**Background**

A builder of assembly and packing machines needs a guided pneumatic cylinder: a linear actuator that carries its tool without an outside guide. It pushes, places and holds parts on indoor lines. Fitters exchange it in the field, so its interfaces must suit the machines already delivered.

**Goals**

- 200 mm stroke at 150 to 600 mm/s.
- Rated push 245 N at 0.5 MPa (pressure times area); pull at least 180 N.
- 4 kg across the tool face at full stroke, centre of gravity at that face. The usual load is 1.5 kg, for 2,000 km of travel.
- The 4 kg lowers the tool face by at most 0.6 mm at full stroke.
- The tool does not turn about the stroke axis.
- The slide still moves 4 kg, lying level, at 0.15 MPa.
- It stops itself at both ends from 600 mm/s, with 4 kg and 0.7 MPa, without metal striking metal.
- Magnetic switches outside the cylinder can read the piston's position.

**Constraints**

- 1,200 units a year, at a works cost of at most 110 euros.
- Retracted, at most 335 mm long, 115 mm wide and 50 mm high; at most 1.8 kg.
- Filtered air at 0.15 to 0.7 MPa, 0 to 60 °C. Hoses must not move with the tool.
- Air ports G 1/8 to ISO 16030.
- Tool face: eight M6 threads in two rows 23 mm apart, at spacings of 38 and 88 mm.
- Machine side: two M8 threads from below, 44 mm apart, which also pass M6 screws from above; or four M5 threads on 36 x 30 mm in either side.
- Wear parts are exchanged with hand tools.
- The machine supplies the valve, flow controls and guards.

The maker has a general machine shop with sawing, turning, milling, grinding, sheet-metal work and welding. It buys from foundries, extruders, moulders, platers and stockists of bearings, seals and fasteners.

# The design

**What the brief asks of the slide**

Three cases size the unit:

- **Side load.** 4 kg is 39 N, acting 216.5 mm in front of the block at full stroke.
- **Thrust.** 343 N at 0.7 MPa.
- **End stop.** About 4.9 kg moves at 0.6 m/s: ½ x 4.9 x 0.6² = 0.88 J, with the air still pushing. I estimate a peak of 2.8 kN and use it for every piece in the load path.

**1. Bore and rod from the two forces**

245 N at 0.5 MPa needs 490 mm², which is a 25 mm bore. A 10 mm piston rod leaves 412 mm² and pulls 206 N. A 14 mm rod would pull only 168 N.

**2. Cylinder between the guides, not under them**

A 30 mm barrel under a 21 mm bush is 51 mm high before any wall, over the 50 mm limit. So a guide rod runs on each side of the barrel, 76 mm apart, and together they stop the tool turning.

The cylinder could bolt to the back of a full-depth block, but the unit would then be about 344 mm long. I make the block a U instead: a 19 mm bridge and two 66 mm legs, 44 mm apart. The cylinder's flange sits between the legs against the bridge, and the retracted length is 297 mm.

**3. Ball bushes on 12 mm rods**

Each leg holds two 12 x 21 x 30 ball bushes end to end, with centres 30 mm apart. At full stroke the payload puts 39 x 264 / 30 / 2 = 172 N on each front bush. The slide's own weight brings that to about 190 N, against a rating of 410 N.

Plain bushes are cheaper. With 16 mm bushes at the two ends of each leg, their centres 50 mm apart, they would carry about 240 N in front and 190 N behind. At a friction coefficient of 0.15 that is about 65 N of drag, and 0.15 MPa pushes with only 74 N. The 9 N left for the seals is too little to count on.

The rods are hardened, ground shafting. Two 12 mm rods bend 39 x 234² x 264 / (3 x 210,000 x 2,036) = 0.44 mm under 4 kg; 10 mm rods would bend 0.91 mm. Going to 16 mm would add about 0.4 kg and break the mass limit.

**4. Two plates make the rods a frame**

The front plate is 100 x 36 x 14 mm in 6061. The guide rods sit in seats 12.1 mm wide and 2 mm deep, and the 0.1 mm of play lets them find their bushes before the M6 screws are tightened.

The rear plate clamps the rods' tails in two slit bores. Set by hand alone, it could be clamped too far forward and meet the block before the bumper works. So each bore is 10 mm deep, and its floor stops on the rod's end. This leaves 283 - 2 - 10 = 271 mm between the plates. Block and stroke take 266 mm, so the rear plate stands 2.5 mm from the block at full stroke. The front plate keeps the same gap when retracted.

**5. Joining three parallel rods without a floating coupling**

The piston rod passes through a plain 8.5 mm hole in the front plate, so its M8 thread can settle 0.25 mm either way. A nut in a slot clamps the plate against a steel collar on a cone of the rod.

Without the collar, the rod's 9.6 mm neck would bear on about 7 mm² of aluminium, at 380 MPa in the end knock. The collar spreads the load over 69 mm², at 41 MPa.

**6. Stopping on polyurethane**

Air cushions need a spear, a seal and a needle at each end, which the cost aim does not favour. A moulded ring on each side of the piston does the job: 22.5 x 15 x 4 mm, 95 Shore A. I estimate 1.0 mm of squeeze in the worst case. Metal meets only after 2.3 mm at the piston nut, or 2.5 mm at either plate.

The knock gives these stresses:

- M6 thread at the piston: 2,800 / 20.1 = 139 MPa.
- Two M5 flange screws: 1,400 / 14.2 = 99 MPa each.
- Barrel at the root of its thread: 2,800 / 134 = 21 MPa.

These are single peaks. 2,000 km brings 5 million knocks at each end, so the screws' preload and the threads' fatigue have to be worked out before release.

**7. Air stays on the fixed side**

The rear port lies on the rear cover's axis and extends the slide. The front port is on top of the flange and retracts it. No hose moves.

The G 1/8 gasket needs a 15 mm flat, so the flange is 15 mm thick. At 600 mm/s the air passes the front port's 3 mm drilling at 0.6 x 412 / 7.07 = 35 m/s.

A magnet ring in the piston works reed switches through the aluminium barrel. The unit has no cable of its own.

**Making, at 1,200 a year**

- **Guide block:** a slice of its own 6063 extrusion, which brings the T-slots. The opening is milled, and all three bores are finished in one set-up.
- **Plates:** milled from 6061 flat bar, each with both guide-rod holes in one set-up. The rear clamps are slit last.
- **Guide rods:** shafting cut to 283 mm, faced, and tapped in the soft core.
- **Barrel:** drawn tube with its bore as sold; only the ends are machined.
- **Front cover:** a slice of flat bar, turned at both ends, then milled.
- **Rear cover, piston, magnet carrier, retainer and collar:** turned from bar.
- **Piston rod:** C45, turned, milled, ground and hard chromed.
- **Bumpers:** injection moulded; one mould serves both ends.
- **Bought:** ball bushes, circlips, rod bush, seals, O-rings, wear ring, magnet, screws and nuts.

**Assembly and service**

1. Press the rod bush into the front cover and fit the rod seal; put an O-ring on each cover.
2. Fit the piston's seal, wear ring and O-ring.
3. Snap one bumper onto the carrier and add the magnet. Stack carrier, piston, second bumper and retainer on the rod, and tighten the nut.
4. Grease the barrel, insert the piston, screw on both covers and test for leaks.
5. Push the ball bushes into the block from the front and fit the circlips.
6. Insert the cylinder from behind, port upward, and tighten the two flange screws.
7. Push the guide rods through. Add collar and front plate, and tighten the guide-rod screws with the slide retracted.
8. Draw the slide out, hold the rod by its flats and tighten the lock nut.
9. Push the rear plate on until the guide rods' ends meet the floors of its bores, and tighten the clamps.

Threadlocker goes on the cover threads, where it is of low strength, and on every screw and nut except the clamp screws. To change the seals or bumpers, take the cylinder out, hold its barrel in the split clamp from the service tools and unscrew the covers. To change the ball bushes, take off the plates, draw the rods and remove the circlips. The cylinder stays in place.

**Check against the brief**

- **Stroke:** met, 200 mm.
- **Push and pull at 0.5 MPa:** met as pressure times area, 245 N for 245 N and 206 N for 180 N.
- **Speed:** to be tested with the machine's valve.
- **4 kg at full stroke:** met, 190 N on the worst bush, rated 410 N.
- **2,000 km at 1.5 kg:** to be tested. The worst bush carries 82 N; held all the way, 50 x (410 / 82)³ = 6,250 km before deductions for butted bushes and knocks.
- **Sag of 0.6 mm:** to be tested. The rods take 0.44 mm; the bushes' give comes on top. It may add 0.16 mm, which is about 0.01 mm at each bush; this has to be worked out from their maker's stiffness figures.
- **No turning:** two rods hold the plate; the play is to be measured.
- **Moving at 0.15 MPa:** to be tested for seal friction.
- **Stopping without metal contact:** to be tested. The guide rods' ends hold the rear plate at its 2.5 mm gap. The bumpers are to be tested with the plate against them: 1.0 mm estimated, 2.3 mm available.
- **Position reading:** provided by the magnet; to be tested with the chosen switches.
- **Size:** met, 297 x 102 x 45 mm of 335 x 115 x 50 mm.
- **Mass:** met by calculation, 1.54 kg of 1.8 kg.
- **Ports, threads, still hoses:** met. Both G 1/8 ports are in fixed covers. The tool face has eight M6 in rows 23 mm apart, at 38 and 88 mm. The block has two M8 44 mm apart, with 6.8 mm holes that pass M6, and four M5 on 36 x 30 mm in either side.
- **Wear parts with hand tools:** to be tested. The barrel has no flats to hold it while the threadlocked covers come off, so the service tools are to include a split clamp, which isn't in the model yet: two aluminium halves, 30 mm long, bored for the 30 mm barrel and drawn together by two M6 screws. Threadlocker of about 5 N/mm² holds a cover's 407 mm² of thread with 407 x 5 x 13.5 = 27 N m. At 4 kN a screw and a friction coefficient of 0.15, the clamp grips with 0.15 x 3.14 x 8,000 x 15 = 57 N m. Before release a threadlocked cylinder must come apart with it. The pressed-in rod bush is exchanged together with its cover.
- **Air and temperature range:** to be tested.
- **Works cost:** not costed; pieces and labour must be priced against the 110 euros before release. The extruded block, drawn tube, stock shafting and plain bumpers serve it.

**Trade-offs I accept**

- The short legs put the bushes end to end. With 4 kg on every stroke, the same sum gives only 50 x (410 / 190)³ = about 500 km before the same deductions.
- Both plates close to 2.5 mm from the block with full force. The machine must guard these gaps.
- The rear plate's bridge stands 7 mm below the block. For mounting on a flat plate by the underside, it is fitted the other way up; the front port's hose must then keep clear of the bridge, which passes just above the barrel. Whether the machines already delivered have this room, and guards over both gaps, is still to be asked of the buyer.

design.py (build123d, millimetres) builds the pieces and their assembly, and ends with product, the parts list, where each made piece names the folder of its shop programs. Its other words: bodies: what moves as one, the first standing still; joins: how the copies of a body hold; joints: a tree, each at 0 in the pose drawn; flexible: thin and springy; stops: copies that meet at the end of a range; order: each copy with the way it comes from, and how far; show: about six seconds of the product at work; stands: false if it is held, hung or bolted down; mounted: what a wall, door or bench holds; carries: the load of its use; yearly: how many are made in a year; spec: the ratings, loads, sizes and flows of such a product; drives: what moves each axis; tools: tool points with their payload.

FILE: design.py
"""Guided pneumatic cylinder: 25 mm bore, 200 mm stroke, two guide rods in linear ball bushes."""

import math

from build123d import *


# ---- Cylinder
BORE = 25
STROKE = 200
EXTENSION = 35  # how far the slide stands out
PLATE_GAP = 2.5  # between the block and either plate at its end of the stroke: room for the bumpers to give
RATED_MPA, MOST_MPA = 0.5, 0.7
SPEED = 600  # mm/s
PAYLOAD_KG = 4  # the greatest load across the front plate, at full stroke

# ---- Shop standards
EDGE = 0.3  # broken edges and the mouths of holes
LEAD_IN = 0.5
CORNER_R = 0.5
DRILL_POINT = 140
PITCH = {5: 0.8, 6: 1, 8: 1.25}  # ISO metric coarse
TAP_DRILL = {5: 4.2, 6: 5, 8: 6.8}
CLEARANCE = {5: 5.5, 6: 6.6, 8: 8.5}
NUTS = {6: (10, 5.2), 8: (12, 5)}  # across flats, height: ISO 4032 M6, and the JIS B 1181 small hexagon M8 of cylinder rods
CHIP_ROOM = 1.75  # pitches of drilled hole under a blind thread

# ---- Air ports
PORT_D, PORT_PITCH, PORT_DRILL = 9.728, 0.907, 8.8
PORT_FACE_D, PORT_THREAD_L = 15, 7.5  # ISO 16030: the gasket's flat, and 7.4 or more of full thread
PORT_TAP_LEAD = 2 * PORT_PITCH
PORT_TAP_DEPTH = PORT_THREAD_L + PORT_TAP_LEAD  # front port
PORT_DRILL_DEPTH, ORIFICE_D = 10.7, 3  # front port, with a flat floor
REAR_PORT_L = 8  # tapped right through into the pocket, so that no web stands before the rod's tail

# ---- Guide block
BLOCK_L, BLOCK_W, BLOCK_H, BLOCK_R = 66, 102, 38, 1
PROFILE_R = 0.4  # the extrusion's small corners
BLOCK_CHAMFER = 0.8  # round both ends, and on the inner corners of the legs
BRIDGE_T, LEG_GAP = 19, 44
CHANNEL_W, CHANNEL_DEPTH = 24, 1
T_SLOT_SPACING = 64
T_SLOT_MOUTH, T_SLOT_DEPTH = 5, 6
T_SLOT_LIP, T_SLOT_W = 2, 7.4  # for DIN 562 square nuts M4
GUIDE_SPACING = 76
NOSE_BORE = 27
ROD_PASSAGE = 16  # behind the ball bushes
CLIP_X, CLIP_GROOVE_D, CLIP_GROOVE_W = 1.5, 22, 1.1  # DIN 472 for a bore of 21
BUSH_END_PLAY = 0.1
BOLT_X, BOLT_SPACING = 8, 44
BOLT_CBORE_D, BOLT_CBORE_DEPTH = 11, 6.5  # ISO 4762 M6 from above
BOLT_THREAD, BOLT_THREAD_DEPTH = 8, 15  # M8 from below
MOUNT_THREAD, MOUNT_ROWS = 5, 30
SIDE_HOLE_SPACING, FACE_HOLE_SPACING = 36, 92
SIDE_HOLE_DEPTH, FACE_HOLE_DEPTH = 12, 8
FLANGE_SCREW, FLANGE_SCREW_L, FLANGE_SCREW_OFFSET = 5, 22, 14
FLANGE_THREAD_DEPTH = 8.4

# ---- Linear ball bush and its circlip
GUIDE_D = 12
BALL_BUSH_D, BALL_BUSH_L, BALL_BUSH_PLAY = 21, 30, 0.04  # LM12UU, two in each leg
BALL_BUSH_SPAN, BALL_BUSH_GROOVE_W, BALL_BUSH_GROOVE_D = 23, 1.3, 20
BALL_BUSH_SEAL_D, BALL_BUSH_SEAL_DEPTH = 17.4, 0.6
BUSH_CHAMFER = 0.4
CLIP_T, CLIP_LUG, CLIP_B, CLIP_HOLE, CLIP_GAP = 1, 4.2, 2.4, 2, 4.6

# ---- Front plate
FRONT_T, FRONT_W, FRONT_H = 14, 100, 36
TOOL_THREAD, TOOL_ROWS, TOOL_SPACINGS = 6, 23, (38, 88)
EDGE_HOLE_SPACING, EDGE_HOLE_DEPTH = 58, 10
NUT_SLOT_DEPTH, NUT_SLOT_BELOW = 8, 10
NUT_SLOT_W = 16.5
GUIDE_SCREW, GUIDE_SCREW_L, GUIDE_CBORE_D, GUIDE_CBORE_DEPTH = 6, 16, 11, 6.5
GUIDE_SEAT_D, GUIDE_SEAT_DEPTH = GUIDE_D + 0.1, 2  # the play lets the rods find their bushes before the screws are tightened

# ---- Rear plate
REAR_T, REAR_W, REAR_ABOVE, REAR_BELOW = 12, 98, 18, 26  # the clamps stay 1 inside the block's mounting face
RELIEF_W, RELIEF_BELOW = 54, 20
RELIEF_R = 7
REAR_SEAT_DEPTH, REAR_SEAT_HOLE = 10, 8  # the clamps' bores have floors that stop on the guide rods' ends and so set the plate's gap
SLIT_W = 1
CLAMP_SCREW, CLAMP_SCREW_L, CLAMP_Z, CLAMP_CBORE_D, CLAMP_CBORE_DEPTH = 5, 16, 12, 9, 5.5

# ---- Guide rod
GUIDE_L = GUIDE_SEAT_DEPTH + PLATE_GAP + BLOCK_L + STROKE + PLATE_GAP + REAR_SEAT_DEPTH  # from floor to floor
GUIDE_THREAD_DEPTH = 13
GUIDE_TAIL_CHAMFER = 1  # leads it into the ball bushes

# ---- Covers and barrel
BARREL_D, BARREL_EDGE = 30, 0.2
COVER_THREAD, COVER_PITCH, SPIGOT_L = 27, 1, 8.5  # M27 x 1 with four turns engaged
COVER_ALLOWANCE, BARREL_ALLOWANCE = 0.08, 0.1  # the threads are cut so much under and over size, and are 6g and 6H once anodised
RING_ROOT_D, RING_CORD, RING_GROOVE_W, RING_GLAND = 25, 1.5, 2.2, 1.2  # O-ring 24 x 1.5, stretched by 4 % and squeezed by 18 %
MOUTH_D, MOUTH_LEAD_D = RING_ROOT_D + 2 * RING_GLAND, 28.4  # the O-ring's seat in the barrel; its ramp starts outside the thickest ring
LAND_D, LAND_L = MOUTH_D - 0.2, 1.5  # on each cover, under that ramp: keeps the O-ring on the full seat
MOUTH_L = LAND_L + RING_GROOVE_W + 0.3
BARREL_THREAD_END = SPIGOT_L + 0.5
THREAD_RUN_OUT, SEAL_RAMP = 2, 20  # run-out, and the angle that leads a seal in
FLANGE_W, FLANGE_H = 40, 37
FLANGE_T = PORT_FACE_D
NOSE_D, NOSE_L = 21, 9
PILOT_D, PILOT_L = NOSE_BORE - 0.3, 2.5
WIPER_BORE, WIPER_LIP = 12, 1
ROD_SEAL_D, ROD_SEAL_GROOVE_W = 14, 3.5
THROAT_D, THROAT_L = 10.6, 1
ROD_BUSH_D, ROD_BUSH_L, ROD_BUSH_PRESS = 14, 8, 0.04  # s7 in an H7 seat
POCKET_D, POCKET_DEPTH = 14, 6  # leaves 2.3 behind the piston nut
REAR_COVER_L, REAR_COVER_CHAMFER = POCKET_DEPTH + REAR_PORT_L, 1
COVER_FLATS, COVER_FLATS_L = 24, 4  # for a 24 mm spanner

# ---- Piston and its rod
ROD_D = 10
ROD_GROUND_D = ROD_D - 0.07  # 0.02 of hard chrome brings it to 10 f8
ROD_THREAD, ROD_THREAD_L, ROD_END_SUNK = 8, 10, 2
COLLAR_D, COLLAR_BORE, COLLAR_T = 14, 8.2, 4  # sits on the rod's cone; the lock nut clamps the front plate against it
NECK_D, NECK_L, NECK_RAMP_L = 9.6, 7, 1
NECK_FLATS, NECK_FLATS_L = 8, 6
SEAT_D, SEAT_PLAY = 7, 0.04
NUT_THREAD, TAIL_L = 6, 9
PISTON_D, PISTON_L = 24.5, 10
FRONT_LAND, REAR_LAND = 1.1, 2  # the rear land carries the bumper
WEAR_GROOVE_D, WEAR_GROOVE_W = 22, 3
SEAL_GROOVE_D, SEAL_GROOVE_W = 18, 2.7
PISTON_RING_DEPTH = 2  # O-ring 7 x 1.5
CARRIER_L = 6
CARRIER_LIP_D, CARRIER_LIP_T = 12, 1  # the front bumper snaps in behind it
RETAINER_D, RETAINER_T, RETAINER_BORE = 13, 1, 6.2

# ---- Bumper: polyurethane, 95 Shore A. The slide with its payload, at 0.7 MPa, squeezes it by 0.75 from 400 mm/s and by 1 from 600 mm/s
BUMPER_D, BUMPER_BORE, BUMPER_T, BUMPER_TAPER = 22.5, 15, 4, 0.25  # the ring bears on the cover's flat face, with room to bulge both ways
BUMPER_HOLE, BUMPER_WEB, BUMPER_R = 9.6, 1.5, 0.4  # the web that holds it is stretched on a 10 mm seat
VENTS, VENT_W, VENT_DEPTH = 4, 2, 1  # let air past the seated ring
KNOCK_N = 2800  # at the end of the stroke, from 600 mm/s

# ---- Bought rings
MAGNET_D, MAGNET_BORE, MAGNET_T, MAGNET_PLAY = 24, 14, 3, 0.2
WEAR_RING_PLAY, WEAR_RING_W, WEAR_RING_SPLIT = 0.06, 2.8, 1
PISTON_SEAL_W, PISTON_SEAL_GRIP = 2.4, 0.45
ROD_SEAL_W, ROD_SEAL_GRIP = 3.2, 0.4

# ---- Worked out from the above
AXIS_Z = REAR_BELOW
GUIDE_YS = (-GUIDE_SPACING / 2, GUIDE_SPACING / 2)
BUSH_X = CLIP_X + CLIP_GROOVE_W
BUSH_BORE_DEPTH = BUSH_X + 2 * BALL_BUSH_L + BUSH_END_PLAY
FLANGE_SCREWS = [(side * FLANGE_SCREW_OFFSET, side * FLANGE_SCREW_OFFSET) for side in (1, -1)]  # y, z: on a diagonal
THROAT_X = -NOSE_L + WIPER_LIP + ROD_SEAL_GROOVE_W  # in the front cover, from the flange's seat
ROD_BUSH_X = THROAT_X + THROAT_L
COVER_FACE_X = FLANGE_T + SPIGOT_L
COVER_THREAD_L = SPIGOT_L - LAND_L - RING_GROOVE_W
CARRIER_HUB_D, CARRIER_HUB_L = MAGNET_BORE - MAGNET_PLAY, MAGNET_T + MAGNET_PLAY  # the hub, not the magnet, takes the nut's pull
STACK_L = CARRIER_L + PISTON_L
CHAMBER_L = STROKE + STACK_L + 2 * BUMPER_T
BARREL_L = CHAMBER_L + 2 * SPIGOT_L
BARREL_X = BRIDGE_T + FLANGE_T
REAR_COVER_X = BRIDGE_T + COVER_FACE_X + CHAMBER_L
FRONT_X = -(EXTENSION + PLATE_GAP + FRONT_T)
REAR_X = BLOCK_L + PLATE_GAP + STROKE - EXTENSION
CARRIER_X = REAR_COVER_X - BUMPER_T - STACK_L - EXTENSION
PISTON_X = CARRIER_X + CARRIER_L
ROD_X = FRONT_X + ROD_END_SUNK
ROD_END_L = FRONT_T + COLLAR_T - ROD_END_SUNK
NECK_FLATS_X = ROD_END_L + NECK_L - NECK_FLATS_L
CARRIER_NECK_L = BUMPER_WEB + CARRIER_LIP_T
ROD_SHOULDER = CARRIER_X - CARRIER_NECK_L - ROD_X
SEAT_L = CARRIER_NECK_L + STACK_L - 0.5  # ends inside the piston, so that the nut clamps the stack
ROD_L = ROD_SHOULDER + SEAT_L + TAIL_L
WEAR_GROOVE_X = FRONT_LAND
SEAL_GROOVE_X = PISTON_L - REAR_LAND - SEAL_GROOVE_W
PISTON_AREA = math.pi * BORE**2 / 4


def point_length(d):
    return d / 2 / math.tan(math.radians(DRILL_POINT / 2))


def ramp_length(rise):
    return rise / math.tan(math.radians(SEAL_RAMP))


def drilled_depth(thread, depth):
    return depth + CHIP_ROOM * PITCH[thread]


def outline(points, plane=Plane.XY):
    """A closed half section through points (along the axis, radius), or (radius, along the axis) on Plane.XZ."""
    with BuildSketch(plane) as section:
        with BuildLine():
            Polyline(*points, close=True)
        make_face()
    return section.sketch


def hole_form(*steps):
    """A hole that goes down from the origin, through steps (diameter, depth)."""
    points = [(0, 0), *[(d / 2, -depth) for d, depth in steps]]
    with BuildPart() as form:
        revolve(outline(points + [(0, points[-1][1])] * (points[-1][0] > 0), Plane.XZ), Axis.Z)
    return form.part


def chamfered(d, depth, chamfer_size=EDGE):
    """The steps of a plain hole with a chamfered mouth."""
    return (d + 2 * chamfer_size, 0), (d, chamfer_size), (d, depth)


def tapped_hole(thread, depth):
    core, drilled = TAP_DRILL[thread], drilled_depth(thread, depth)
    return hole_form(*chamfered(thread, depth), (core, depth), (core, drilled), (0, drilled + point_length(core)))


def facing_front(x):
    return Plane((x, 0, 0), x_dir=(0, -1, 0), z_dir=(-1, 0, 0))


def facing_rear(x):
    return Plane.YZ.offset(x)


def facing_side(x, y):
    return Plane((x, y, 0), x_dir=(1, 0, 0), z_dir=(0, math.copysign(1, y), 0))


def facing_up(x, z):
    return Plane((x, 0, z), x_dir=(1, 0, 0), z_dir=(0, 0, math.copysign(1, z)))


def end_edges(part):
    """The outlines of a piece's front and rear faces."""
    faces = part.faces().filter_by(Axis.X).sort_by(Axis.X)
    return faces[0].outer_wire().edges() + faces[-1].outer_wire().edges()


def block_profile():
    """The extruded section of the guide block, without its bores."""
    with BuildSketch() as profile:
        Rectangle(BLOCK_W, BLOCK_H)
        fillet(profile.vertices(), BLOCK_R)
        with GridLocations(0, BLOCK_H - CHANNEL_DEPTH, 1, 2):
            Rectangle(CHANNEL_W, CHANNEL_DEPTH, mode=Mode.SUBTRACT)
        with GridLocations(T_SLOT_SPACING, BLOCK_H - T_SLOT_LIP, 2, 2):
            Rectangle(T_SLOT_MOUTH, T_SLOT_LIP, mode=Mode.SUBTRACT)
        with GridLocations(T_SLOT_SPACING, BLOCK_H - T_SLOT_LIP - T_SLOT_DEPTH, 2, 2):
            Rectangle(T_SLOT_W, T_SLOT_DEPTH - T_SLOT_LIP, mode=Mode.SUBTRACT)
        fillet([v for v in profile.vertices() if abs(v.X) < GUIDE_SPACING / 2], PROFILE_R)
    return profile.sketch


def block_envelope():
    """The block's outside, with its chamfered ends and the opening between its legs."""
    with BuildPart() as envelope:
        with BuildSketch(Plane.YZ):
            RectangleRounded(BLOCK_W, BLOCK_H, BLOCK_R)
        extrude(amount=BLOCK_L)
        chamfer(end_edges(envelope), BLOCK_CHAMFER)
        wall, mouth = LEG_GAP / 2, LEG_GAP / 2 + BLOCK_CHAMFER
        side = [(BRIDGE_T, wall), (BLOCK_L - BLOCK_CHAMFER, wall), (BLOCK_L, mouth)]
        extrude(outline([*side, *[(x, -y) for x, y in reversed(side)]]), BLOCK_H, both=True, mode=Mode.SUBTRACT)
    return envelope.part


def make_guide_block():
    clip_end = CLIP_X + CLIP_GROOVE_W
    bush_bore = hole_form(*chamfered(BALL_BUSH_D, CLIP_X), (CLIP_GROOVE_D, CLIP_X), (CLIP_GROOVE_D, clip_end), (BALL_BUSH_D, clip_end),
                          (BALL_BUSH_D, BUSH_BORE_DEPTH), (ROD_PASSAGE, BUSH_BORE_DEPTH), (ROD_PASSAGE, BLOCK_L))
    nose_bore = hole_form(*chamfered(NOSE_BORE, BRIDGE_T - LEAD_IN, LEAD_IN), (NOSE_BORE + 2 * LEAD_IN, BRIDGE_T))
    bolt_hole = hole_form(*chamfered(BOLT_CBORE_D, BOLT_CBORE_DEPTH), (TAP_DRILL[BOLT_THREAD], BOLT_CBORE_DEPTH), (TAP_DRILL[BOLT_THREAD], BLOCK_H))
    bolt_thread = hole_form(*chamfered(BOLT_THREAD, BOLT_THREAD_DEPTH))
    face_hole, side_hole = tapped_hole(MOUNT_THREAD, FACE_HOLE_DEPTH), tapped_hole(MOUNT_THREAD, SIDE_HOLE_DEPTH)
    flange_hole = tapped_hole(FLANGE_SCREW, FLANGE_THREAD_DEPTH)
    profile, envelope = Plane.YZ * block_profile(), block_envelope()
    with BuildPart() as block:
        extrude(profile, BLOCK_L, dir=(1, 0, 0))
        add(envelope, mode=Mode.INTERSECT)
        with Locations(facing_front(0)):
            add(nose_bore, mode=Mode.SUBTRACT)
            with GridLocations(GUIDE_SPACING, 0, 2, 1):
                add(bush_bore, mode=Mode.SUBTRACT)
            with GridLocations(FACE_HOLE_SPACING, MOUNT_ROWS, 2, 2):
                add(face_hole, mode=Mode.SUBTRACT)
        with Locations(facing_rear(BRIDGE_T)), Locations(*FLANGE_SCREWS):
            add(flange_hole, mode=Mode.SUBTRACT)
        with Locations(facing_up(BOLT_X, BLOCK_H / 2)), GridLocations(0, BOLT_SPACING, 1, 2):
            add(bolt_hole, mode=Mode.SUBTRACT)
        with Locations(facing_up(BOLT_X, -BLOCK_H / 2)), GridLocations(0, BOLT_SPACING, 1, 2):
            add(bolt_thread, mode=Mode.SUBTRACT)
        with Locations(*[facing_side(BLOCK_L / 2, side * BLOCK_W / 2) for side in (-1, 1)]), GridLocations(SIDE_HOLE_SPACING, MOUNT_ROWS, 2, 2):
            add(side_hole, mode=Mode.SUBTRACT)
    return block.part


def through_hole(d, length):
    return hole_form(*chamfered(d, length - EDGE), (d + 2 * EDGE, length))


def make_front_plate():
    seat_floor = FRONT_T - GUIDE_SEAT_DEPTH
    guide_hole = hole_form(*chamfered(GUIDE_CBORE_D, GUIDE_CBORE_DEPTH), (CLEARANCE[GUIDE_SCREW], GUIDE_CBORE_DEPTH), (CLEARANCE[GUIDE_SCREW], seat_floor),
                           (GUIDE_SEAT_D, seat_floor), (GUIDE_SEAT_D, FRONT_T - EDGE), (GUIDE_SEAT_D + 2 * EDGE, FRONT_T))
    tool_hole, rod_hole = through_hole(TOOL_THREAD, FRONT_T), through_hole(CLEARANCE[ROD_THREAD], FRONT_T - NUT_SLOT_DEPTH)
    edge_hole = tapped_hole(TOOL_THREAD, EDGE_HOLE_DEPTH)
    with BuildPart() as plate:
        with BuildSketch(Plane.YZ):
            RectangleRounded(FRONT_W, FRONT_H, CORNER_R)
        extrude(amount=FRONT_T)
        chamfer(end_edges(plate), EDGE)
        with BuildSketch(Plane.YZ):  # the lock nut's slot, open at the top
            with Locations((0, FRONT_H - NUT_SLOT_BELOW)):
                SlotOverall(2 * FRONT_H, NUT_SLOT_W, rotation=90)
        extrude(amount=NUT_SLOT_DEPTH, mode=Mode.SUBTRACT)
        with Locations(facing_front(NUT_SLOT_DEPTH)):
            add(rod_hole, mode=Mode.SUBTRACT)
        with Locations(facing_front(0)):
            with GridLocations(GUIDE_SPACING, 0, 2, 1):
                add(guide_hole, mode=Mode.SUBTRACT)
            for spacing in TOOL_SPACINGS:
                with GridLocations(spacing, TOOL_ROWS, 2, 2):
                    add(tool_hole, mode=Mode.SUBTRACT)
        with Locations(facing_up(FRONT_T / 2, FRONT_H / 2)), GridLocations(0, EDGE_HOLE_SPACING, 1, 2):
            add(edge_hole, mode=Mode.SUBTRACT)
    return plate.part


def make_rear_plate():
    rod_hole = hole_form(*chamfered(GUIDE_D, REAR_SEAT_DEPTH, LEAD_IN), (REAR_SEAT_HOLE, REAR_SEAT_DEPTH), (REAR_SEAT_HOLE, REAR_T - EDGE),
                         (REAR_SEAT_HOLE + 2 * EDGE, REAR_T))
    to_slit = (REAR_W - GUIDE_SPACING) / 2
    clamp_hole = hole_form(*chamfered(CLAMP_CBORE_D, CLAMP_CBORE_DEPTH), (CLEARANCE[CLAMP_SCREW], CLAMP_CBORE_DEPTH), (CLEARANCE[CLAMP_SCREW], to_slit),
                           (CLAMP_SCREW, to_slit), (CLAMP_SCREW, (REAR_W - RELIEF_W) / 2))
    edge_hole = tapped_hole(TOOL_THREAD, EDGE_HOLE_DEPTH)
    with BuildPart() as plate:
        with BuildSketch(Plane.YZ) as shape:
            with Locations((0, -REAR_BELOW)):
                Rectangle(REAR_W, REAR_BELOW + REAR_ABOVE, align=(Align.CENTER, Align.MIN))
            with Locations((0, -RELIEF_BELOW)):  # the relief round the barrel
                RectangleRounded(RELIEF_W, 2 * (RELIEF_BELOW + REAR_ABOVE), RELIEF_R, align=(Align.CENTER, Align.MIN), mode=Mode.SUBTRACT)
            rows = shape.vertices().group_by(Axis.Y)
            fillet(rows[0] + rows[-1], CORNER_R)
        extrude(amount=REAR_T)
        chamfer(end_edges(plate), EDGE)
        with Locations(facing_front(0)), GridLocations(GUIDE_SPACING, 0, 2, 1):
            add(rod_hole, mode=Mode.SUBTRACT)
        with BuildSketch(Plane.YZ):  # the clamps' slits
            with GridLocations(GUIDE_SPACING, 0, 2, 1):
                Rectangle(SLIT_W, REAR_ABOVE, align=(Align.CENTER, Align.MIN))
        extrude(amount=REAR_T, mode=Mode.SUBTRACT)
        with Locations(*[Pos(0, 0, CLAMP_Z) * facing_side(REAR_T / 2, side * REAR_W / 2).location for side in (-1, 1)]):
            add(clamp_hole, mode=Mode.SUBTRACT)
        with Locations(facing_up(REAR_T / 2, -REAR_BELOW)), GridLocations(0, GUIDE_SPACING, 1, 2):  # for a rear load
            add(edge_hole, mode=Mode.SUBTRACT)
    return plate.part


def make_guide_rod():
    end_hole = tapped_hole(GUIDE_SCREW, GUIDE_THREAD_DEPTH)
    with BuildPart() as rod:
        with BuildSketch(Plane.YZ):
            Circle(GUIDE_D / 2)
        extrude(amount=GUIDE_L)
        chamfer(rod.edges().filter_by(GeomType.CIRCLE).sort_by(Axis.X)[0], LEAD_IN)
        chamfer(rod.edges().filter_by(GeomType.CIRCLE).sort_by(Axis.X)[-1], GUIDE_TAIL_CHAMFER)
        with Locations(facing_front(0)):
            add(end_hole, mode=Mode.SUBTRACT)
    return rod.part


def spigot(shoulder, way):
    """A cover's land, O-ring groove and thread, from its shoulder to its inner face."""
    r, root, lead, groove_end = COVER_THREAD / 2, RING_ROOT_D / 2, 0.7 * COVER_PITCH, LAND_L + RING_GROOVE_W
    steps = [(0, LAND_D / 2), (LAND_L, LAND_D / 2), (LAND_L, root), (groove_end, root), (groove_end, r), (SPIGOT_L - lead, r), (SPIGOT_L, r - lead)]
    return [(shoulder + way * x, radius) for x, radius in steps]


def make_front_cover():
    nose = outline([(0, 0), (-NOSE_L, 0), (-NOSE_L, NOSE_D / 2 - LEAD_IN), (-NOSE_L + LEAD_IN, NOSE_D / 2), (-PILOT_L, NOSE_D / 2),
                    (-PILOT_L, PILOT_D / 2 - LEAD_IN), (-PILOT_L + LEAD_IN, PILOT_D / 2), (0, PILOT_D / 2)])
    thread = outline([(FLANGE_T, 0), *spigot(FLANGE_T, 1), (COVER_FACE_X, 0)])
    throat, length = NOSE_L + THROAT_X, NOSE_L + COVER_FACE_X
    rod_way = hole_form(*chamfered(WIPER_BORE, WIPER_LIP), (ROD_SEAL_D, WIPER_LIP), (ROD_SEAL_D, throat), (THROAT_D, throat), (THROAT_D, throat + THROAT_L),
                        (ROD_BUSH_D, throat + THROAT_L), (ROD_BUSH_D, length - LEAD_IN), (ROD_BUSH_D + 2 * LEAD_IN, length))
    port = hole_form(*chamfered(PORT_D, PORT_TAP_DEPTH), (PORT_DRILL, PORT_TAP_DEPTH), (PORT_DRILL, PORT_DRILL_DEPTH), (ORIFICE_D, PORT_DRILL_DEPTH), (ORIFICE_D, FLANGE_H / 2))
    screw_hole = hole_form(*chamfered(CLEARANCE[FLANGE_SCREW], FLANGE_T))
    with BuildPart() as cover:
        with BuildSketch(Plane.YZ) as flange:
            Rectangle(FLANGE_W, FLANGE_H)
            fillet(flange.vertices().group_by(Axis.Y)[0], CORNER_R)  # the top is faced for the gasket
        extrude(amount=FLANGE_T)
        revolve(nose, Axis.X)
        revolve(thread, Axis.X)
        with Locations(facing_front(-NOSE_L)):
            add(rod_way, mode=Mode.SUBTRACT)
        with Locations(facing_up(FLANGE_T / 2, FLANGE_H / 2)):
            add(port, mode=Mode.SUBTRACT)
        with Locations(facing_rear(FLANGE_T)), Locations(*FLANGE_SCREWS):
            add(screw_hole, mode=Mode.SUBTRACT)
    return cover.part


def barrel_end():
    """Inside an end of the barrel: (depth, diameter) of the O-ring's mouth, the thread and the ramp down to the bore."""
    core, ramp_x = COVER_THREAD - COVER_PITCH, SPIGOT_L + THREAD_RUN_OUT
    return [(0, MOUTH_LEAD_D), (ramp_length((MOUTH_LEAD_D - MOUTH_D) / 2), MOUTH_D), (MOUTH_L, MOUTH_D), (MOUTH_L + (MOUTH_D - COVER_THREAD) / 2, COVER_THREAD),
            (BARREL_THREAD_END, COVER_THREAD), (BARREL_THREAD_END, core), (ramp_x, core), (ramp_x + ramp_length((core - BORE) / 2), BORE)]


def make_barrel():
    end = [(BARREL_EDGE, BARREL_D / 2), (0, BARREL_D / 2 - BARREL_EDGE), *[(x, d / 2) for x, d in barrel_end()]]
    wall = outline([*end, *[(BARREL_L - x, r) for x, r in reversed(end)]])
    with BuildPart() as barrel:
        revolve(wall, Axis.X)
    return barrel.part


def make_rear_cover():
    r = BARREL_D / 2
    body = outline([(0, 0), *reversed(spigot(SPIGOT_L, -1)), (SPIGOT_L, r), (REAR_COVER_L - REAR_COVER_CHAMFER, r), (REAR_COVER_L, r - REAR_COVER_CHAMFER), (REAR_COVER_L, 0)])
    pocket, port = hole_form(*chamfered(POCKET_D, POCKET_DEPTH)), hole_form(*chamfered(PORT_D, REAR_PORT_L))
    with BuildPart() as cover:
        revolve(body, Axis.X)
        with Locations(facing_front(0)):
            add(pocket, mode=Mode.SUBTRACT)
        with Locations(facing_rear(REAR_COVER_L)):
            add(port, mode=Mode.SUBTRACT)
        with BuildSketch(facing_rear(REAR_COVER_L)):  # spanner flats
            with GridLocations(COVER_FLATS + BARREL_D, 0, 2, 1):
                Rectangle(BARREL_D, BARREL_D)
        extrude(amount=-COVER_FLATS_L, mode=Mode.SUBTRACT)
    return cover.part


def rod_front_end(body_d=ROD_GROUND_D):
    """(from the tip, diameter): the thread, the 90 degree cone that seats the collar and leads the seal on, and the neck that keeps spanner marks off the seal."""
    lead, cone, neck_end = 0.8 * PITCH[ROD_THREAD], (NECK_D - ROD_THREAD) / 2, ROD_END_L + NECK_L
    return [(0, ROD_THREAD - 2 * lead), (lead, ROD_THREAD), (ROD_END_L - cone, ROD_THREAD), (ROD_END_L, NECK_D),
            (neck_end, NECK_D), (neck_end + NECK_RAMP_L, body_d)]


def rod_rear_end(body_d=ROD_GROUND_D):
    """(from the tip, diameter): the nut's thread, and the piston's seat with a ramp for its O-ring."""
    lead, seat = 0.8 * PITCH[NUT_THREAD], SEAT_D - SEAT_PLAY
    return [(0, NUT_THREAD - 2 * lead), (lead, NUT_THREAD), (TAIL_L, NUT_THREAD), (TAIL_L + ramp_length((seat - NUT_THREAD) / 2), seat),
            (TAIL_L + SEAT_L, seat), (TAIL_L + SEAT_L, body_d)]


def make_piston_rod():
    section = outline([(0, 0), *[(x, d / 2) for x, d in rod_front_end()], *[(ROD_L - x, d / 2) for x, d in reversed(rod_rear_end())], (ROD_L, 0)])
    with BuildPart() as rod:
        revolve(section, Axis.X)
        with BuildSketch(facing_rear(NECK_FLATS_X)):  # spanner flats
            with GridLocations(0, NECK_FLATS + ROD_D, 1, 2):
                Rectangle(ROD_D, ROD_D)
        extrude(amount=NECK_FLATS_L, mode=Mode.SUBTRACT)
    return rod.part


def make_rod_collar():
    """Countersunk on both sides, so that it goes on either way round."""
    cone = (NECK_D - COLLAR_BORE) / 2
    bore = hole_form(*chamfered(COLLAR_BORE, COLLAR_T - cone, cone), (NECK_D, COLLAR_T))
    with BuildPart() as collar:
        with BuildSketch(Plane.YZ):
            Circle(COLLAR_D / 2)
        extrude(amount=COLLAR_T)
        chamfer(collar.edges().filter_by(GeomType.CIRCLE), EDGE)
        with Locations(facing_front(0)):
            add(bore, mode=Mode.SUBTRACT)
    return collar.part


def make_piston():
    gland = SEAT_D + 2 * RING_GLAND
    bore = hole_form(*chamfered(gland, PISTON_RING_DEPTH), (SEAT_D, PISTON_RING_DEPTH), (SEAT_D, PISTON_L))
    with BuildPart() as piston:
        with BuildSketch(Plane.YZ):
            Circle(PISTON_D / 2)
        extrude(amount=PISTON_L)
        chamfer(piston.edges().filter_by(GeomType.CIRCLE), EDGE)
        for x, width, root in ((WEAR_GROOVE_X, WEAR_GROOVE_W, WEAR_GROOVE_D), (SEAL_GROOVE_X, SEAL_GROOVE_W, SEAL_GROOVE_D)):
            with BuildSketch(facing_rear(x)):
                Circle(BORE / 2)
                Circle(root / 2, mode=Mode.SUBTRACT)
            extrude(amount=width, mode=Mode.SUBTRACT)
        with Locations(facing_front(0)):
            add(bore, mode=Mode.SUBTRACT)
    return piston.part


def make_magnet_carrier():
    r, hub, bore, step = PISTON_D / 2, CARRIER_HUB_D / 2, SEAT_D / 2, CARRIER_L - CARRIER_HUB_L
    tip, lip, neck = -CARRIER_NECK_L, CARRIER_LIP_D / 2, ROD_D / 2
    section = outline([(tip + EDGE, bore), (tip, bore + EDGE), (tip, lip - LEAD_IN), (tip + LEAD_IN, lip), (-BUMPER_WEB, lip), (-BUMPER_WEB, neck), (0, neck),
                       (0, r - EDGE), (EDGE, r), (step - EDGE, r), (step, r - EDGE), (step, hub), (CARRIER_L - EDGE, hub), (CARRIER_L, hub - EDGE), (CARRIER_L, bore)])
    with BuildPart() as carrier:
        revolve(section, Axis.X)
    return carrier.part


def make_bumper_retainer():
    r, hub, bore, length = RETAINER_D / 2, ROD_D / 2, RETAINER_BORE / 2, BUMPER_WEB + RETAINER_T
    section = outline([(EDGE, bore), (0, bore + EDGE), (0, hub - EDGE), (EDGE, hub), (BUMPER_WEB, hub), (BUMPER_WEB, r), (length, r), (length, bore)])
    with BuildPart() as retainer:
        revolve(section, Axis.X)
    return retainer.part


# ---- Pieces that lie along z: the bumper and what is bought


def ring(outer_d, inner_d):
    with BuildSketch() as section:
        Circle(outer_d / 2)
        Circle(inner_d / 2, mode=Mode.SUBTRACT)
    return section.sketch


def make_bumper():
    """Its back, on z = 0, lies on the piston."""
    r, bore, hole = BUMPER_D / 2, BUMPER_BORE / 2, BUMPER_HOLE / 2
    with BuildPart() as bumper:
        with BuildSketch(Plane.XZ) as section:
            with BuildLine():
                Polyline((hole, 0), (r, 0), (r - BUMPER_TAPER, BUMPER_T), (bore + BUMPER_TAPER, BUMPER_T), (bore, BUMPER_WEB), (hole, BUMPER_WEB), close=True)
            make_face()
            fillet([v for v in section.vertices() if v.X > hole + BUMPER_R and v.Y > BUMPER_R], BUMPER_R)
        revolve(axis=Axis.Z)
        with BuildSketch(Plane.XY.offset(BUMPER_T)):
            with PolarLocations((r + bore) / 2, VENTS):
                Rectangle(2 * (r - bore), VENT_W)
        extrude(amount=-VENT_DEPTH, mode=Mode.SUBTRACT)
    return bumper.part


def make_ball_bush():
    with BuildPart() as bush:
        extrude(ring(BALL_BUSH_D, GUIDE_D + BALL_BUSH_PLAY), BALL_BUSH_L)
        chamfer(bush.edges().filter_by(GeomType.CIRCLE).group_by(SortBy.RADIUS)[-1], BUSH_CHAMFER)
        for z in ((BALL_BUSH_L - BALL_BUSH_SPAN) / 2, (BALL_BUSH_L + BALL_BUSH_SPAN) / 2 - BALL_BUSH_GROOVE_W):
            extrude(Pos(0, 0, z) * ring(BALL_BUSH_D, BALL_BUSH_GROOVE_D), BALL_BUSH_GROOVE_W, mode=Mode.SUBTRACT)
        with Locations((0, 0, 0), (0, 0, BALL_BUSH_L)):  # the end seals lie a little inside the sleeve
            Cylinder(BALL_BUSH_SEAL_D / 2, 2 * BALL_BUSH_SEAL_DEPTH, mode=Mode.SUBTRACT)
    return bush.part


def make_circlip():
    outer = CLIP_GROOVE_D / 2
    reach, across = outer - CLIP_LUG + CLIP_HOLE, CLIP_GAP / 2 + CLIP_HOLE
    turn = math.asin(across / reach)
    with BuildPart() as clip:
        with BuildSketch() as flat:
            Circle(outer + CLIP_B)
            with Locations((0, -0.2 * CLIP_B)):  # the ring thins toward its lugs
                Circle(outer - 0.8 * CLIP_B, mode=Mode.SUBTRACT)
            with Locations(Rot(0, 0, math.degrees(turn))), Locations((-CLIP_GAP / 4, -outer)):
                Rectangle(2 * CLIP_HOLE + CLIP_GAP / 2, 2 * CLIP_LUG)
            mirror(about=Plane.YZ)
            Circle(outer, mode=Mode.INTERSECT)
            Rectangle(CLIP_GAP, 2 * outer, align=(Align.CENTER, Align.MAX), mode=Mode.SUBTRACT)
            fillet(flat.vertices(), 0.2 * CLIP_B)
            with Locations(*[(side * across, -reach * math.cos(turn)) for side in (-1, 1)]):  # for the pliers
                Circle(CLIP_HOLE / 2, mode=Mode.SUBTRACT)
        extrude(amount=CLIP_T)
    return clip.part


def make_rod_bush():
    with BuildPart() as bush:
        extrude(ring(ROD_BUSH_D + ROD_BUSH_PRESS, ROD_D), ROD_BUSH_L)
        chamfer(bush.edges().filter_by(GeomType.CIRCLE), BUSH_CHAMFER)
    return bush.part


def make_rod_seal():
    """Heel on z = 0, lips toward the pressure, wiper lip toward -z."""
    r, lip, out, w = ROD_D / 2, ROD_D / 2 - ROD_SEAL_GRIP, ROD_SEAL_D / 2, ROD_SEAL_W
    section = outline([(out, 0), (out, w), (out - 0.5, w), (r + 1, 0.6 * w), (r + 0.3, w), (lip, 0.9 * w), (lip, 0.7 * w), (r + 0.15, 0.5 * w), (r + 0.15, 0),
                       (lip, -0.5), (lip, -0.8), (r + 0.3, -0.8), (r + 0.9, 0)], Plane.XZ)
    with BuildPart() as seal:
        revolve(section, Axis.Z)
    return seal.part


def make_piston_seal():
    """Two beads with a waist between them, about z = 0."""
    inner, outer, w = SEAL_GROOVE_D / 2, BORE / 2 + PISTON_SEAL_GRIP, PISTON_SEAL_W
    with BuildPart() as seal:
        with BuildSketch(Plane.XZ):
            with Locations((inner + w / 3, 0)):
                RectangleRounded(2 * w / 3, w, w / 4)
            with Locations(((inner + outer) / 2, 0)):
                Rectangle((outer - inner) / 2, 0.6 * w)
            with Locations((outer - 0.4 * w, 0)):
                Ellipse(0.4 * w, w / 2)
        revolve(axis=Axis.Z)
    return seal.part


def make_wear_ring():
    with BuildPart() as band:
        extrude(ring(BORE - WEAR_RING_PLAY, WEAR_GROOVE_D), WEAR_RING_W)
        with Locations((-BORE / 2, 0, 0)):
            Box(BORE / 2, WEAR_RING_SPLIT, 2 * WEAR_RING_W, mode=Mode.SUBTRACT)
    return band.part


def make_magnet():
    with BuildPart() as magnet:
        extrude(ring(MAGNET_D, MAGNET_BORE), MAGNET_T)
    return magnet.part


def make_o_ring(bore):
    with BuildPart() as o_ring:
        Torus((bore + RING_CORD) / 2, RING_CORD / 2)
    return o_ring.part


def make_cap_screw(thread, length):
    """ISO 4762."""
    head_d, key = {5: (8.5, 4), 6: (10, 5)}[thread]
    with BuildPart() as screw:
        Cylinder(head_d / 2, thread, align=(Align.CENTER, Align.CENTER, Align.MIN))
        chamfer(screw.edges().sort_by(Axis.Z)[-1], thread / 12)
        Cylinder(thread / 2, length, align=(Align.CENTER, Align.CENTER, Align.MAX))
        chamfer(screw.edges().sort_by(Axis.Z)[0], 0.6)
        with BuildSketch(Plane.XY.offset(thread)):
            RegularPolygon(key / 2, 6, major_radius=False)
        extrude(amount=-0.55 * thread, mode=Mode.SUBTRACT)
    return screw.part


def make_nut(thread):
    flats, height = NUTS[thread]
    r, bevel = flats / 2, 0.12 * height
    corner = r / math.cos(math.radians(30)) + 0.01
    blank = outline([(thread / 2, 0), (r - 0.01, 0), (corner, bevel), (corner, height - bevel), (r - 0.01, height), (thread / 2, height)], Plane.XZ)
    with BuildPart() as nut:
        revolve(blank, Axis.Z)
        with BuildSketch():
            RegularPolygon(r, 6, major_radius=False)
        extrude(amount=height, mode=Mode.INTERSECT)
    return nut.part


def on_axis(x, y=0, z=0):
    return Location((x, y, AXIS_Z + z))


def rearward(x, y=0, z=0):
    """Lays a piece's z along +x."""
    return Location((x, y, AXIS_Z + z), (0, 90, 0))


def forward(x, y=0, z=0):
    """Lays a piece's z along -x."""
    return Location((x, y, AXIS_Z + z), (0, -90, 0))

if __name__ == "__main__":
    guide_rod, ball_bush, circlip, bumper, cover_ring = make_guide_rod(), make_ball_bush(), make_circlip(), make_bumper(), make_o_ring(RING_ROOT_D)
    guide_screw, flange_screw = make_cap_screw(GUIDE_SCREW, GUIDE_SCREW_L), make_cap_screw(FLANGE_SCREW, FLANGE_SCREW_L)
    clamp_screw = make_cap_screw(CLAMP_SCREW, CLAMP_SCREW_L)
    clamp_places = [Location((REAR_X + REAR_T / 2, side * (REAR_W / 2 - CLAMP_CBORE_DEPTH), AXIS_Z + CLAMP_Z), (-90 * side, 0, 0)) for side in (-1, 1)]
    assembly = Compound(children=[
        on_axis(0) * make_guide_block(),  # Guide block-1
        *[rearward(BUSH_X + BUSH_END_PLAY + k * BALL_BUSH_L, y) * ball_bush for k in (1, 0) for y in GUIDE_YS],  # Ball bush
        *[rearward(BUSH_X - CLIP_T, y) * Rot(0, 0, 90) * circlip for y in GUIDE_YS],  # Circlip
        on_axis(BRIDGE_T) * make_front_cover(),  # Front cover-1
        rearward(BRIDGE_T + ROD_BUSH_X) * make_rod_bush(),  # Rod bush-1
        rearward(BRIDGE_T - NOSE_L + WIPER_LIP) * make_rod_seal(),  # Rod seal-1
        *[rearward(BARREL_X + x) * cover_ring for x in (LAND_L + RING_GROOVE_W / 2, BARREL_L - LAND_L - RING_GROOVE_W / 2)],  # Cover O-ring
        on_axis(BARREL_X) * make_barrel(),  # Barrel-1
        on_axis(REAR_COVER_X) * make_rear_cover(),  # Rear cover-1
        *[rearward(BARREL_X, y, z) * flange_screw for y, z in FLANGE_SCREWS],  # Flange screw
        on_axis(ROD_X) * make_piston_rod(),  # Piston rod-1
        *[place * bumper for place in (forward(CARRIER_X), rearward(PISTON_X + PISTON_L))],  # Bumper
        on_axis(CARRIER_X) * make_magnet_carrier(),  # Magnet carrier-1
        rearward(PISTON_X - CARRIER_HUB_L) * make_magnet(),  # Magnet ring-1
        rearward(PISTON_X + PISTON_RING_DEPTH / 2) * make_o_ring(SEAT_D),  # Piston O-ring-1
        on_axis(PISTON_X) * make_piston(),  # Piston-1
        rearward(PISTON_X + WEAR_GROOVE_X + (WEAR_GROOVE_W - WEAR_RING_W) / 2) * make_wear_ring(),  # Wear ring-1
        rearward(PISTON_X + SEAL_GROOVE_X + SEAL_GROOVE_W / 2) * make_piston_seal(),  # Piston seal-1
        on_axis(PISTON_X + PISTON_L) * make_bumper_retainer(),  # Bumper retainer-1
        rearward(PISTON_X + PISTON_L + BUMPER_WEB + RETAINER_T) * make_nut(NUT_THREAD),  # Piston nut-1
        *[on_axis(FRONT_X + FRONT_T - GUIDE_SEAT_DEPTH, y) * guide_rod for y in GUIDE_YS],  # Guide rod
        on_axis(FRONT_X + FRONT_T) * make_rod_collar(),  # Rod collar-1
        on_axis(FRONT_X) * make_front_plate(),  # Front plate-1
        *[forward(FRONT_X + GUIDE_CBORE_DEPTH, y) * guide_screw for y in GUIDE_YS],  # Guide rod screw
        forward(FRONT_X + NUT_SLOT_DEPTH) * make_nut(ROD_THREAD),  # Lock nut-1
        on_axis(REAR_X) * make_rear_plate(),  # Rear plate-1
        *[place * clamp_screw for place in clamp_places],  # Clamp screw
    ])


def thread(male, d, pitch, start, end):
    return {"male": male, "d": d, "pitch": pitch, "from": [start, 0, 0], "to": [end, 0, 0]}


FRONT, REAR = [-1, 0, 0], [1, 0, 0]
TOOL_POINT, FULL_STROKE_POINT = [FRONT_X, 0, AXIS_Z], [FRONT_X + EXTENSION - STROKE, 0, AXIS_Z]
PAYLOAD_N = round(9.81 * PAYLOAD_KG)
FRONT_PORT = [BRIDGE_T + FLANGE_T / 2, 0, AXIS_Z + FLANGE_H / 2 - 2]
REAR_PORT = [REAR_COVER_X + REAR_COVER_L - 2, 0, AXIS_Z]

# Supply: filtered air, 0.15 to 0.7 MPa, from the machine's 5/2 valve. The rear port extends the slide (245 N at 0.5 MPa),
# the front port retracts it (206 N). Nothing in the unit is electric; the magnet ring works optional reed switches.
# Both plates close on the block with the piston's full force: the machine that carries the unit guards these gaps.
product = {
    "name": "Guided pneumatic cylinder 25 x 200, ball bush guides",
    "yearly": 1200,
    "pieces": {
        "Guide block": {"folder": "guide_block", "material": "aluminium 6063-T6", "finish": "clear anodised aluminium"},
        "Front plate": {"folder": "front_plate", "material": "aluminium 6061-T6", "finish": "black anodised"},
        "Rear plate": {"folder": "rear_plate", "material": "aluminium 6061-T6", "finish": "black anodised"},
        "Guide rod": {"folder": "guide_rod", "material": "hardened shaft steel", "finish": "chrome"},
        "Front cover": {"folder": "front_cover", "material": "aluminium 6061-T6", "finish": "clear anodised aluminium",
                        "threads": [thread(True, COVER_THREAD, COVER_PITCH, COVER_FACE_X - COVER_THREAD_L, COVER_FACE_X)]},
        "Barrel": {"folder": "barrel", "material": "aluminium 6063-T6", "finish": "clear anodised aluminium",
                   "threads": [thread(False, COVER_THREAD, COVER_PITCH, MOUTH_L, BARREL_THREAD_END), thread(False, COVER_THREAD, COVER_PITCH, BARREL_L - MOUTH_L, BARREL_L - BARREL_THREAD_END)]},
        "Rear cover": {"folder": "rear_cover", "material": "aluminium 6061-T6", "finish": "clear anodised aluminium",
                       "threads": [thread(True, COVER_THREAD, COVER_PITCH, 0, COVER_THREAD_L)]},
        "Piston rod": {"folder": "piston_rod", "material": "steel C45", "finish": "chrome",
                       "threads": [thread(True, ROD_THREAD, PITCH[ROD_THREAD], 0, ROD_THREAD_L), thread(True, NUT_THREAD, PITCH[NUT_THREAD], ROD_L - TAIL_L + THREAD_RUN_OUT, ROD_L)]},
        "Rod collar": {"folder": "rod_collar", "material": "free-cutting steel 11SMnPb30", "finish": "zinc steel"},
        "Piston": {"folder": "piston", "material": "aluminium 6061-T6", "finish": "aluminium"},
        "Magnet carrier": {"folder": "magnet_carrier", "material": "aluminium 6061-T6", "finish": "aluminium"},
        "Bumper retainer": {"folder": "bumper_retainer", "material": "aluminium 6061-T6", "finish": "aluminium"},
        "Bumper": {"folder": "bumper", "material": "TPU", "finish": "black rubber"},
        "Ball bush": {"bought": "linear ball bush 12 x 21 x 30, standard, 410 N", "material": "bearing steel", "finish": "ground steel", "grams": 32},
        "Circlip": {"bought": "bore circlip DIN 472 21 x 1, groove 22 x 1.1", "material": "spring steel", "finish": "blackened spring steel", "grams": 0.95, "flexible": True},
        "Rod bush": {"bought": "sintered bronze bush 10 x 14 x 8", "material": "sintered bronze SINT-A50, oil-soaked", "finish": "bronze, brass-coloured", "grams": 4},
        "Rod seal": {"bought": "pneumatic rod seal with wiper 10 x 14 x 4, NBR, 10 bar", "material": "rubber NBR", "finish": "black rubber", "grams": 0.3},
        "Piston seal": {"bought": "pneumatic piston seal 25 x 18 x 2.4, double-acting, NBR, 10 bar", "material": "rubber NBR", "finish": "black rubber", "grams": 0.7},
        "Wear ring": {"bought": "split piston wear ring 25 x 22 x 2.8, PTFE", "material": "PTFE", "finish": "white plastic", "grams": 0.7, "flexible": True},
        "Magnet ring": {"bought": "plastic-bonded ring magnet 24 x 14 x 3 for a 25 mm piston", "material": "bonded ferrite", "finish": "dark grey plastic", "grams": 3.2},
        "Cover O-ring": {"bought": "ORING 24x1.5", "material": "rubber NBR"},
        "Piston O-ring": {"bought": "ORING 7x1.5", "material": "rubber NBR"},
        "Guide rod screw": {"bought": "ISO4762 M6x16", "finish": "nickel"},
        "Flange screw": {"bought": "ISO4762 M5x22", "finish": "nickel"},
        "Clamp screw": {"bought": "ISO4762 M5x16", "finish": "nickel"},
        "Lock nut": {"bought": "rod nut M8, JIS B 1181 small hexagon, 12 across flats x 5", "material": "steel", "finish": "zinc steel", "grams": 3.1,
                     "threads": [{"male": False, "d": ROD_THREAD, "pitch": PITCH[ROD_THREAD], "from": [0, 0, 0], "to": [0, 0, NUTS[ROD_THREAD][1]]}]},
        "Piston nut": {"bought": "ISO4032 M6", "finish": "zinc steel"},
    },
    "bodies": {
        "block": ["Guide block-1"],
        "slide": ["Front plate-1", "Rear plate-1", "Guide rod-1", "Guide rod-2", "Guide rod screw-1", "Guide rod screw-2", "Clamp screw-1", "Clamp screw-2", "Lock nut-1",
                  "Piston rod-1", "Rod collar-1", "Piston-1", "Magnet carrier-1", "Magnet ring-1", "Wear ring-1", "Piston seal-1", "Piston O-ring-1", "Bumper-1", "Bumper-2",
                  "Bumper retainer-1", "Piston nut-1"],
    },
    "joins": [["Rod bush-1", "Front cover-1", "press"], ["Rear plate-1", "Guide rod-1", "clamp"], ["Rear plate-1", "Guide rod-2", "clamp"],
              ["Piston nut-1", "Piston rod-1", "glue"], ["Lock nut-1", "Piston rod-1", "glue"], *[[f"Guide rod screw-{k}", f"Guide rod-{k}", "glue"] for k in (1, 2)],
              *[[f"Flange screw-{k}", "Guide block-1", "glue"] for k in (1, 2)], ["Front cover-1", "Barrel-1", "glue"], ["Rear cover-1", "Barrel-1", "glue"]],
    "joints": [{"name": "stroke", "type": "slide", "on": "block", "moves": "slide", "at": [0, 0, AXIS_Z], "axis": FRONT, "range": [-EXTENSION, STROKE - EXTENSION]}],
    "stops": [{"joint": "stroke", "at": -EXTENSION, "between": ["Bumper-2", "Rear cover-1"]},
              {"joint": "stroke", "at": STROKE - EXTENSION, "between": ["Bumper-1", "Front cover-1"]}],
    # Rated and peak are the pushing forces; the rod side pulls with 206 and 288 N
    "drives": [{"joint": "stroke", "by": ["Barrel-1", "Piston-1"], "rated": int(RATED_MPA * PISTON_AREA), "peak": int(MOST_MPA * PISTON_AREA), "speed": SPEED}],
    "tools": [{"on": "Front plate-1", "at": TOOL_POINT, "payload_kg": PAYLOAD_KG}],
    "order": [
        {"group": "front end", "steps": [
            {"put": ["Front cover-1"]},
            {"put": ["Rod bush-1"], "from": REAR, "travel": 30},
            {"put": ["Rod seal-1"], "from": FRONT, "travel": 15},
            {"put": ["Cover O-ring-1"], "from": REAR, "travel": 15}]},
        {"group": "rear end", "steps": [
            {"put": ["Rear cover-1"]},
            {"put": ["Cover O-ring-2"], "from": FRONT, "travel": 15}]},
        {"group": "sealed piston", "steps": [
            {"put": ["Piston-1"]},
            {"put": ["Piston seal-1"], "from": REAR, "travel": 15},
            {"put": ["Wear ring-1"], "from": FRONT, "travel": 15},
            {"put": ["Piston O-ring-1"], "from": FRONT, "travel": 15}]},
        {"group": "carrier", "steps": [
            {"put": ["Magnet carrier-1"]},
            {"put": ["Bumper-1"], "from": FRONT, "travel": 10},
            {"put": ["Magnet ring-1"], "from": REAR, "travel": 10}]},
        {"group": "piston and rod", "steps": [
            {"put": ["Piston rod-1"]},
            {"put": ["@carrier"], "from": REAR, "travel": 40},
            {"put": ["@sealed piston"], "from": REAR, "travel": 40},
            {"put": ["Bumper-2"], "from": REAR, "travel": 20},
            {"put": ["Bumper retainer-1"], "from": REAR, "travel": 20},
            {"put": ["Piston nut-1"], "from": REAR, "travel": 20}]},
        {"group": "cylinder", "steps": [
            {"put": ["Barrel-1"]},
            {"put": ["@piston and rod"], "from": REAR, "travel": 330},
            # Both covers are screwed home over their last 4 mm
            {"put": ["@front end"], "from": FRONT, "travel": 100},
            {"put": ["@rear end"], "from": REAR, "travel": 20}]},
        {"put": ["Guide block-1"]},
        {"put": ["Ball bush-1", "Ball bush-2"], "from": FRONT, "travel": 70},
        {"put": ["Ball bush-3", "Ball bush-4"], "from": FRONT, "travel": 40},
        {"put": ["Circlip-1", "Circlip-2"], "from": FRONT, "travel": 10},
        {"put": ["@cylinder"], "from": REAR, "travel": 125},
        {"put": ["Flange screw-1", "Flange screw-2"], "from": REAR, "travel": 275},
        {"put": ["Guide rod-1", "Guide rod-2"], "from": FRONT, "travel": 310},
        {"put": ["Rod collar-1"], "from": FRONT, "travel": 25},
        {"put": ["Front plate-1"], "from": FRONT, "travel": 25},
        {"put": ["Guide rod screw-1", "Guide rod screw-2"], "from": FRONT, "travel": 30},
        # The piston rod finds its place in the plate's plain hole, and is held by its flats
        {"put": ["Lock nut-1"], "from": FRONT, "travel": 20},
        {"put": ["Rear plate-1"], "from": REAR, "travel": 60},
        {"put": ["Clamp screw-1"], "from": [0, -1, 0], "travel": 30},
        {"put": ["Clamp screw-2"], "from": [0, 1, 0], "travel": 30},
    ],
    "show": [{"move": {"stroke": -EXTENSION}, "seconds": 0.6}, {"move": {"stroke": STROKE - EXTENSION}, "seconds": 1.3}, {"move": {"stroke": -EXTENSION}, "seconds": 1.3},
             {"move": {"stroke": STROKE - EXTENSION}, "seconds": 1.3}, {"move": {"stroke": 0}, "seconds": 1.3}],
    "carries": [{"on": ["Front plate-1"], "newtons": PAYLOAD_N}],
    "stands": False,
    "mounted": ["Guide block-1"],  # on a flat plate: by a side, or by its underside with the rear plate put on bridge upward; it fits either way up
    "spec": {
        "size": [None, BLOCK_W, REAR_BELOW + BLOCK_H / 2],
        "grams": 1540,
        "mates": [["Guide block-1", "M5"], ["Guide block-1", "M8"], ["Front plate-1", "M6"], ["Front cover-1", "G1/8"], ["Rear cover-1", "G1/8"]],
        "work": [{"drive": "stroke", "by": "fluid", "out": "stroke", "travel": STROKE, "newtons": int(0.8 * RATED_MPA * PISTON_AREA), "rated": int(RATED_MPA * PISTON_AREA)}],
        "loads": [{"in": "Barrel-1", "bar": 10 * MOST_MPA}, {"on": "Front plate-1", "newtons": int(MOST_MPA * PISTON_AREA), "way": REAR, "at": TOOL_POINT},
                  {"on": "Front plate-1", "newtons": PAYLOAD_N, "way": [0, 0, -1], "at": FULL_STROKE_POINT},  # the payload with the lever that it has at full stroke
                  {"joint": "stroke", "newtons": KNOCK_N}],
        # No air passes through: each flow ends in its chamber and leaves again by the same port
        "flows": [{"of": "air", "bar": 10 * MOST_MPA, "in": REAR_PORT, "out": [REAR_COVER_X - EXTENSION / 2, 0, AXIS_Z + BORE / 3], "bore": 2.5},
                  {"of": "air", "bar": 10 * MOST_MPA, "in": FRONT_PORT, "out": [BLOCK_L, 0, AXIS_Z + BORE / 3], "bore": 1.5}],
    },
}
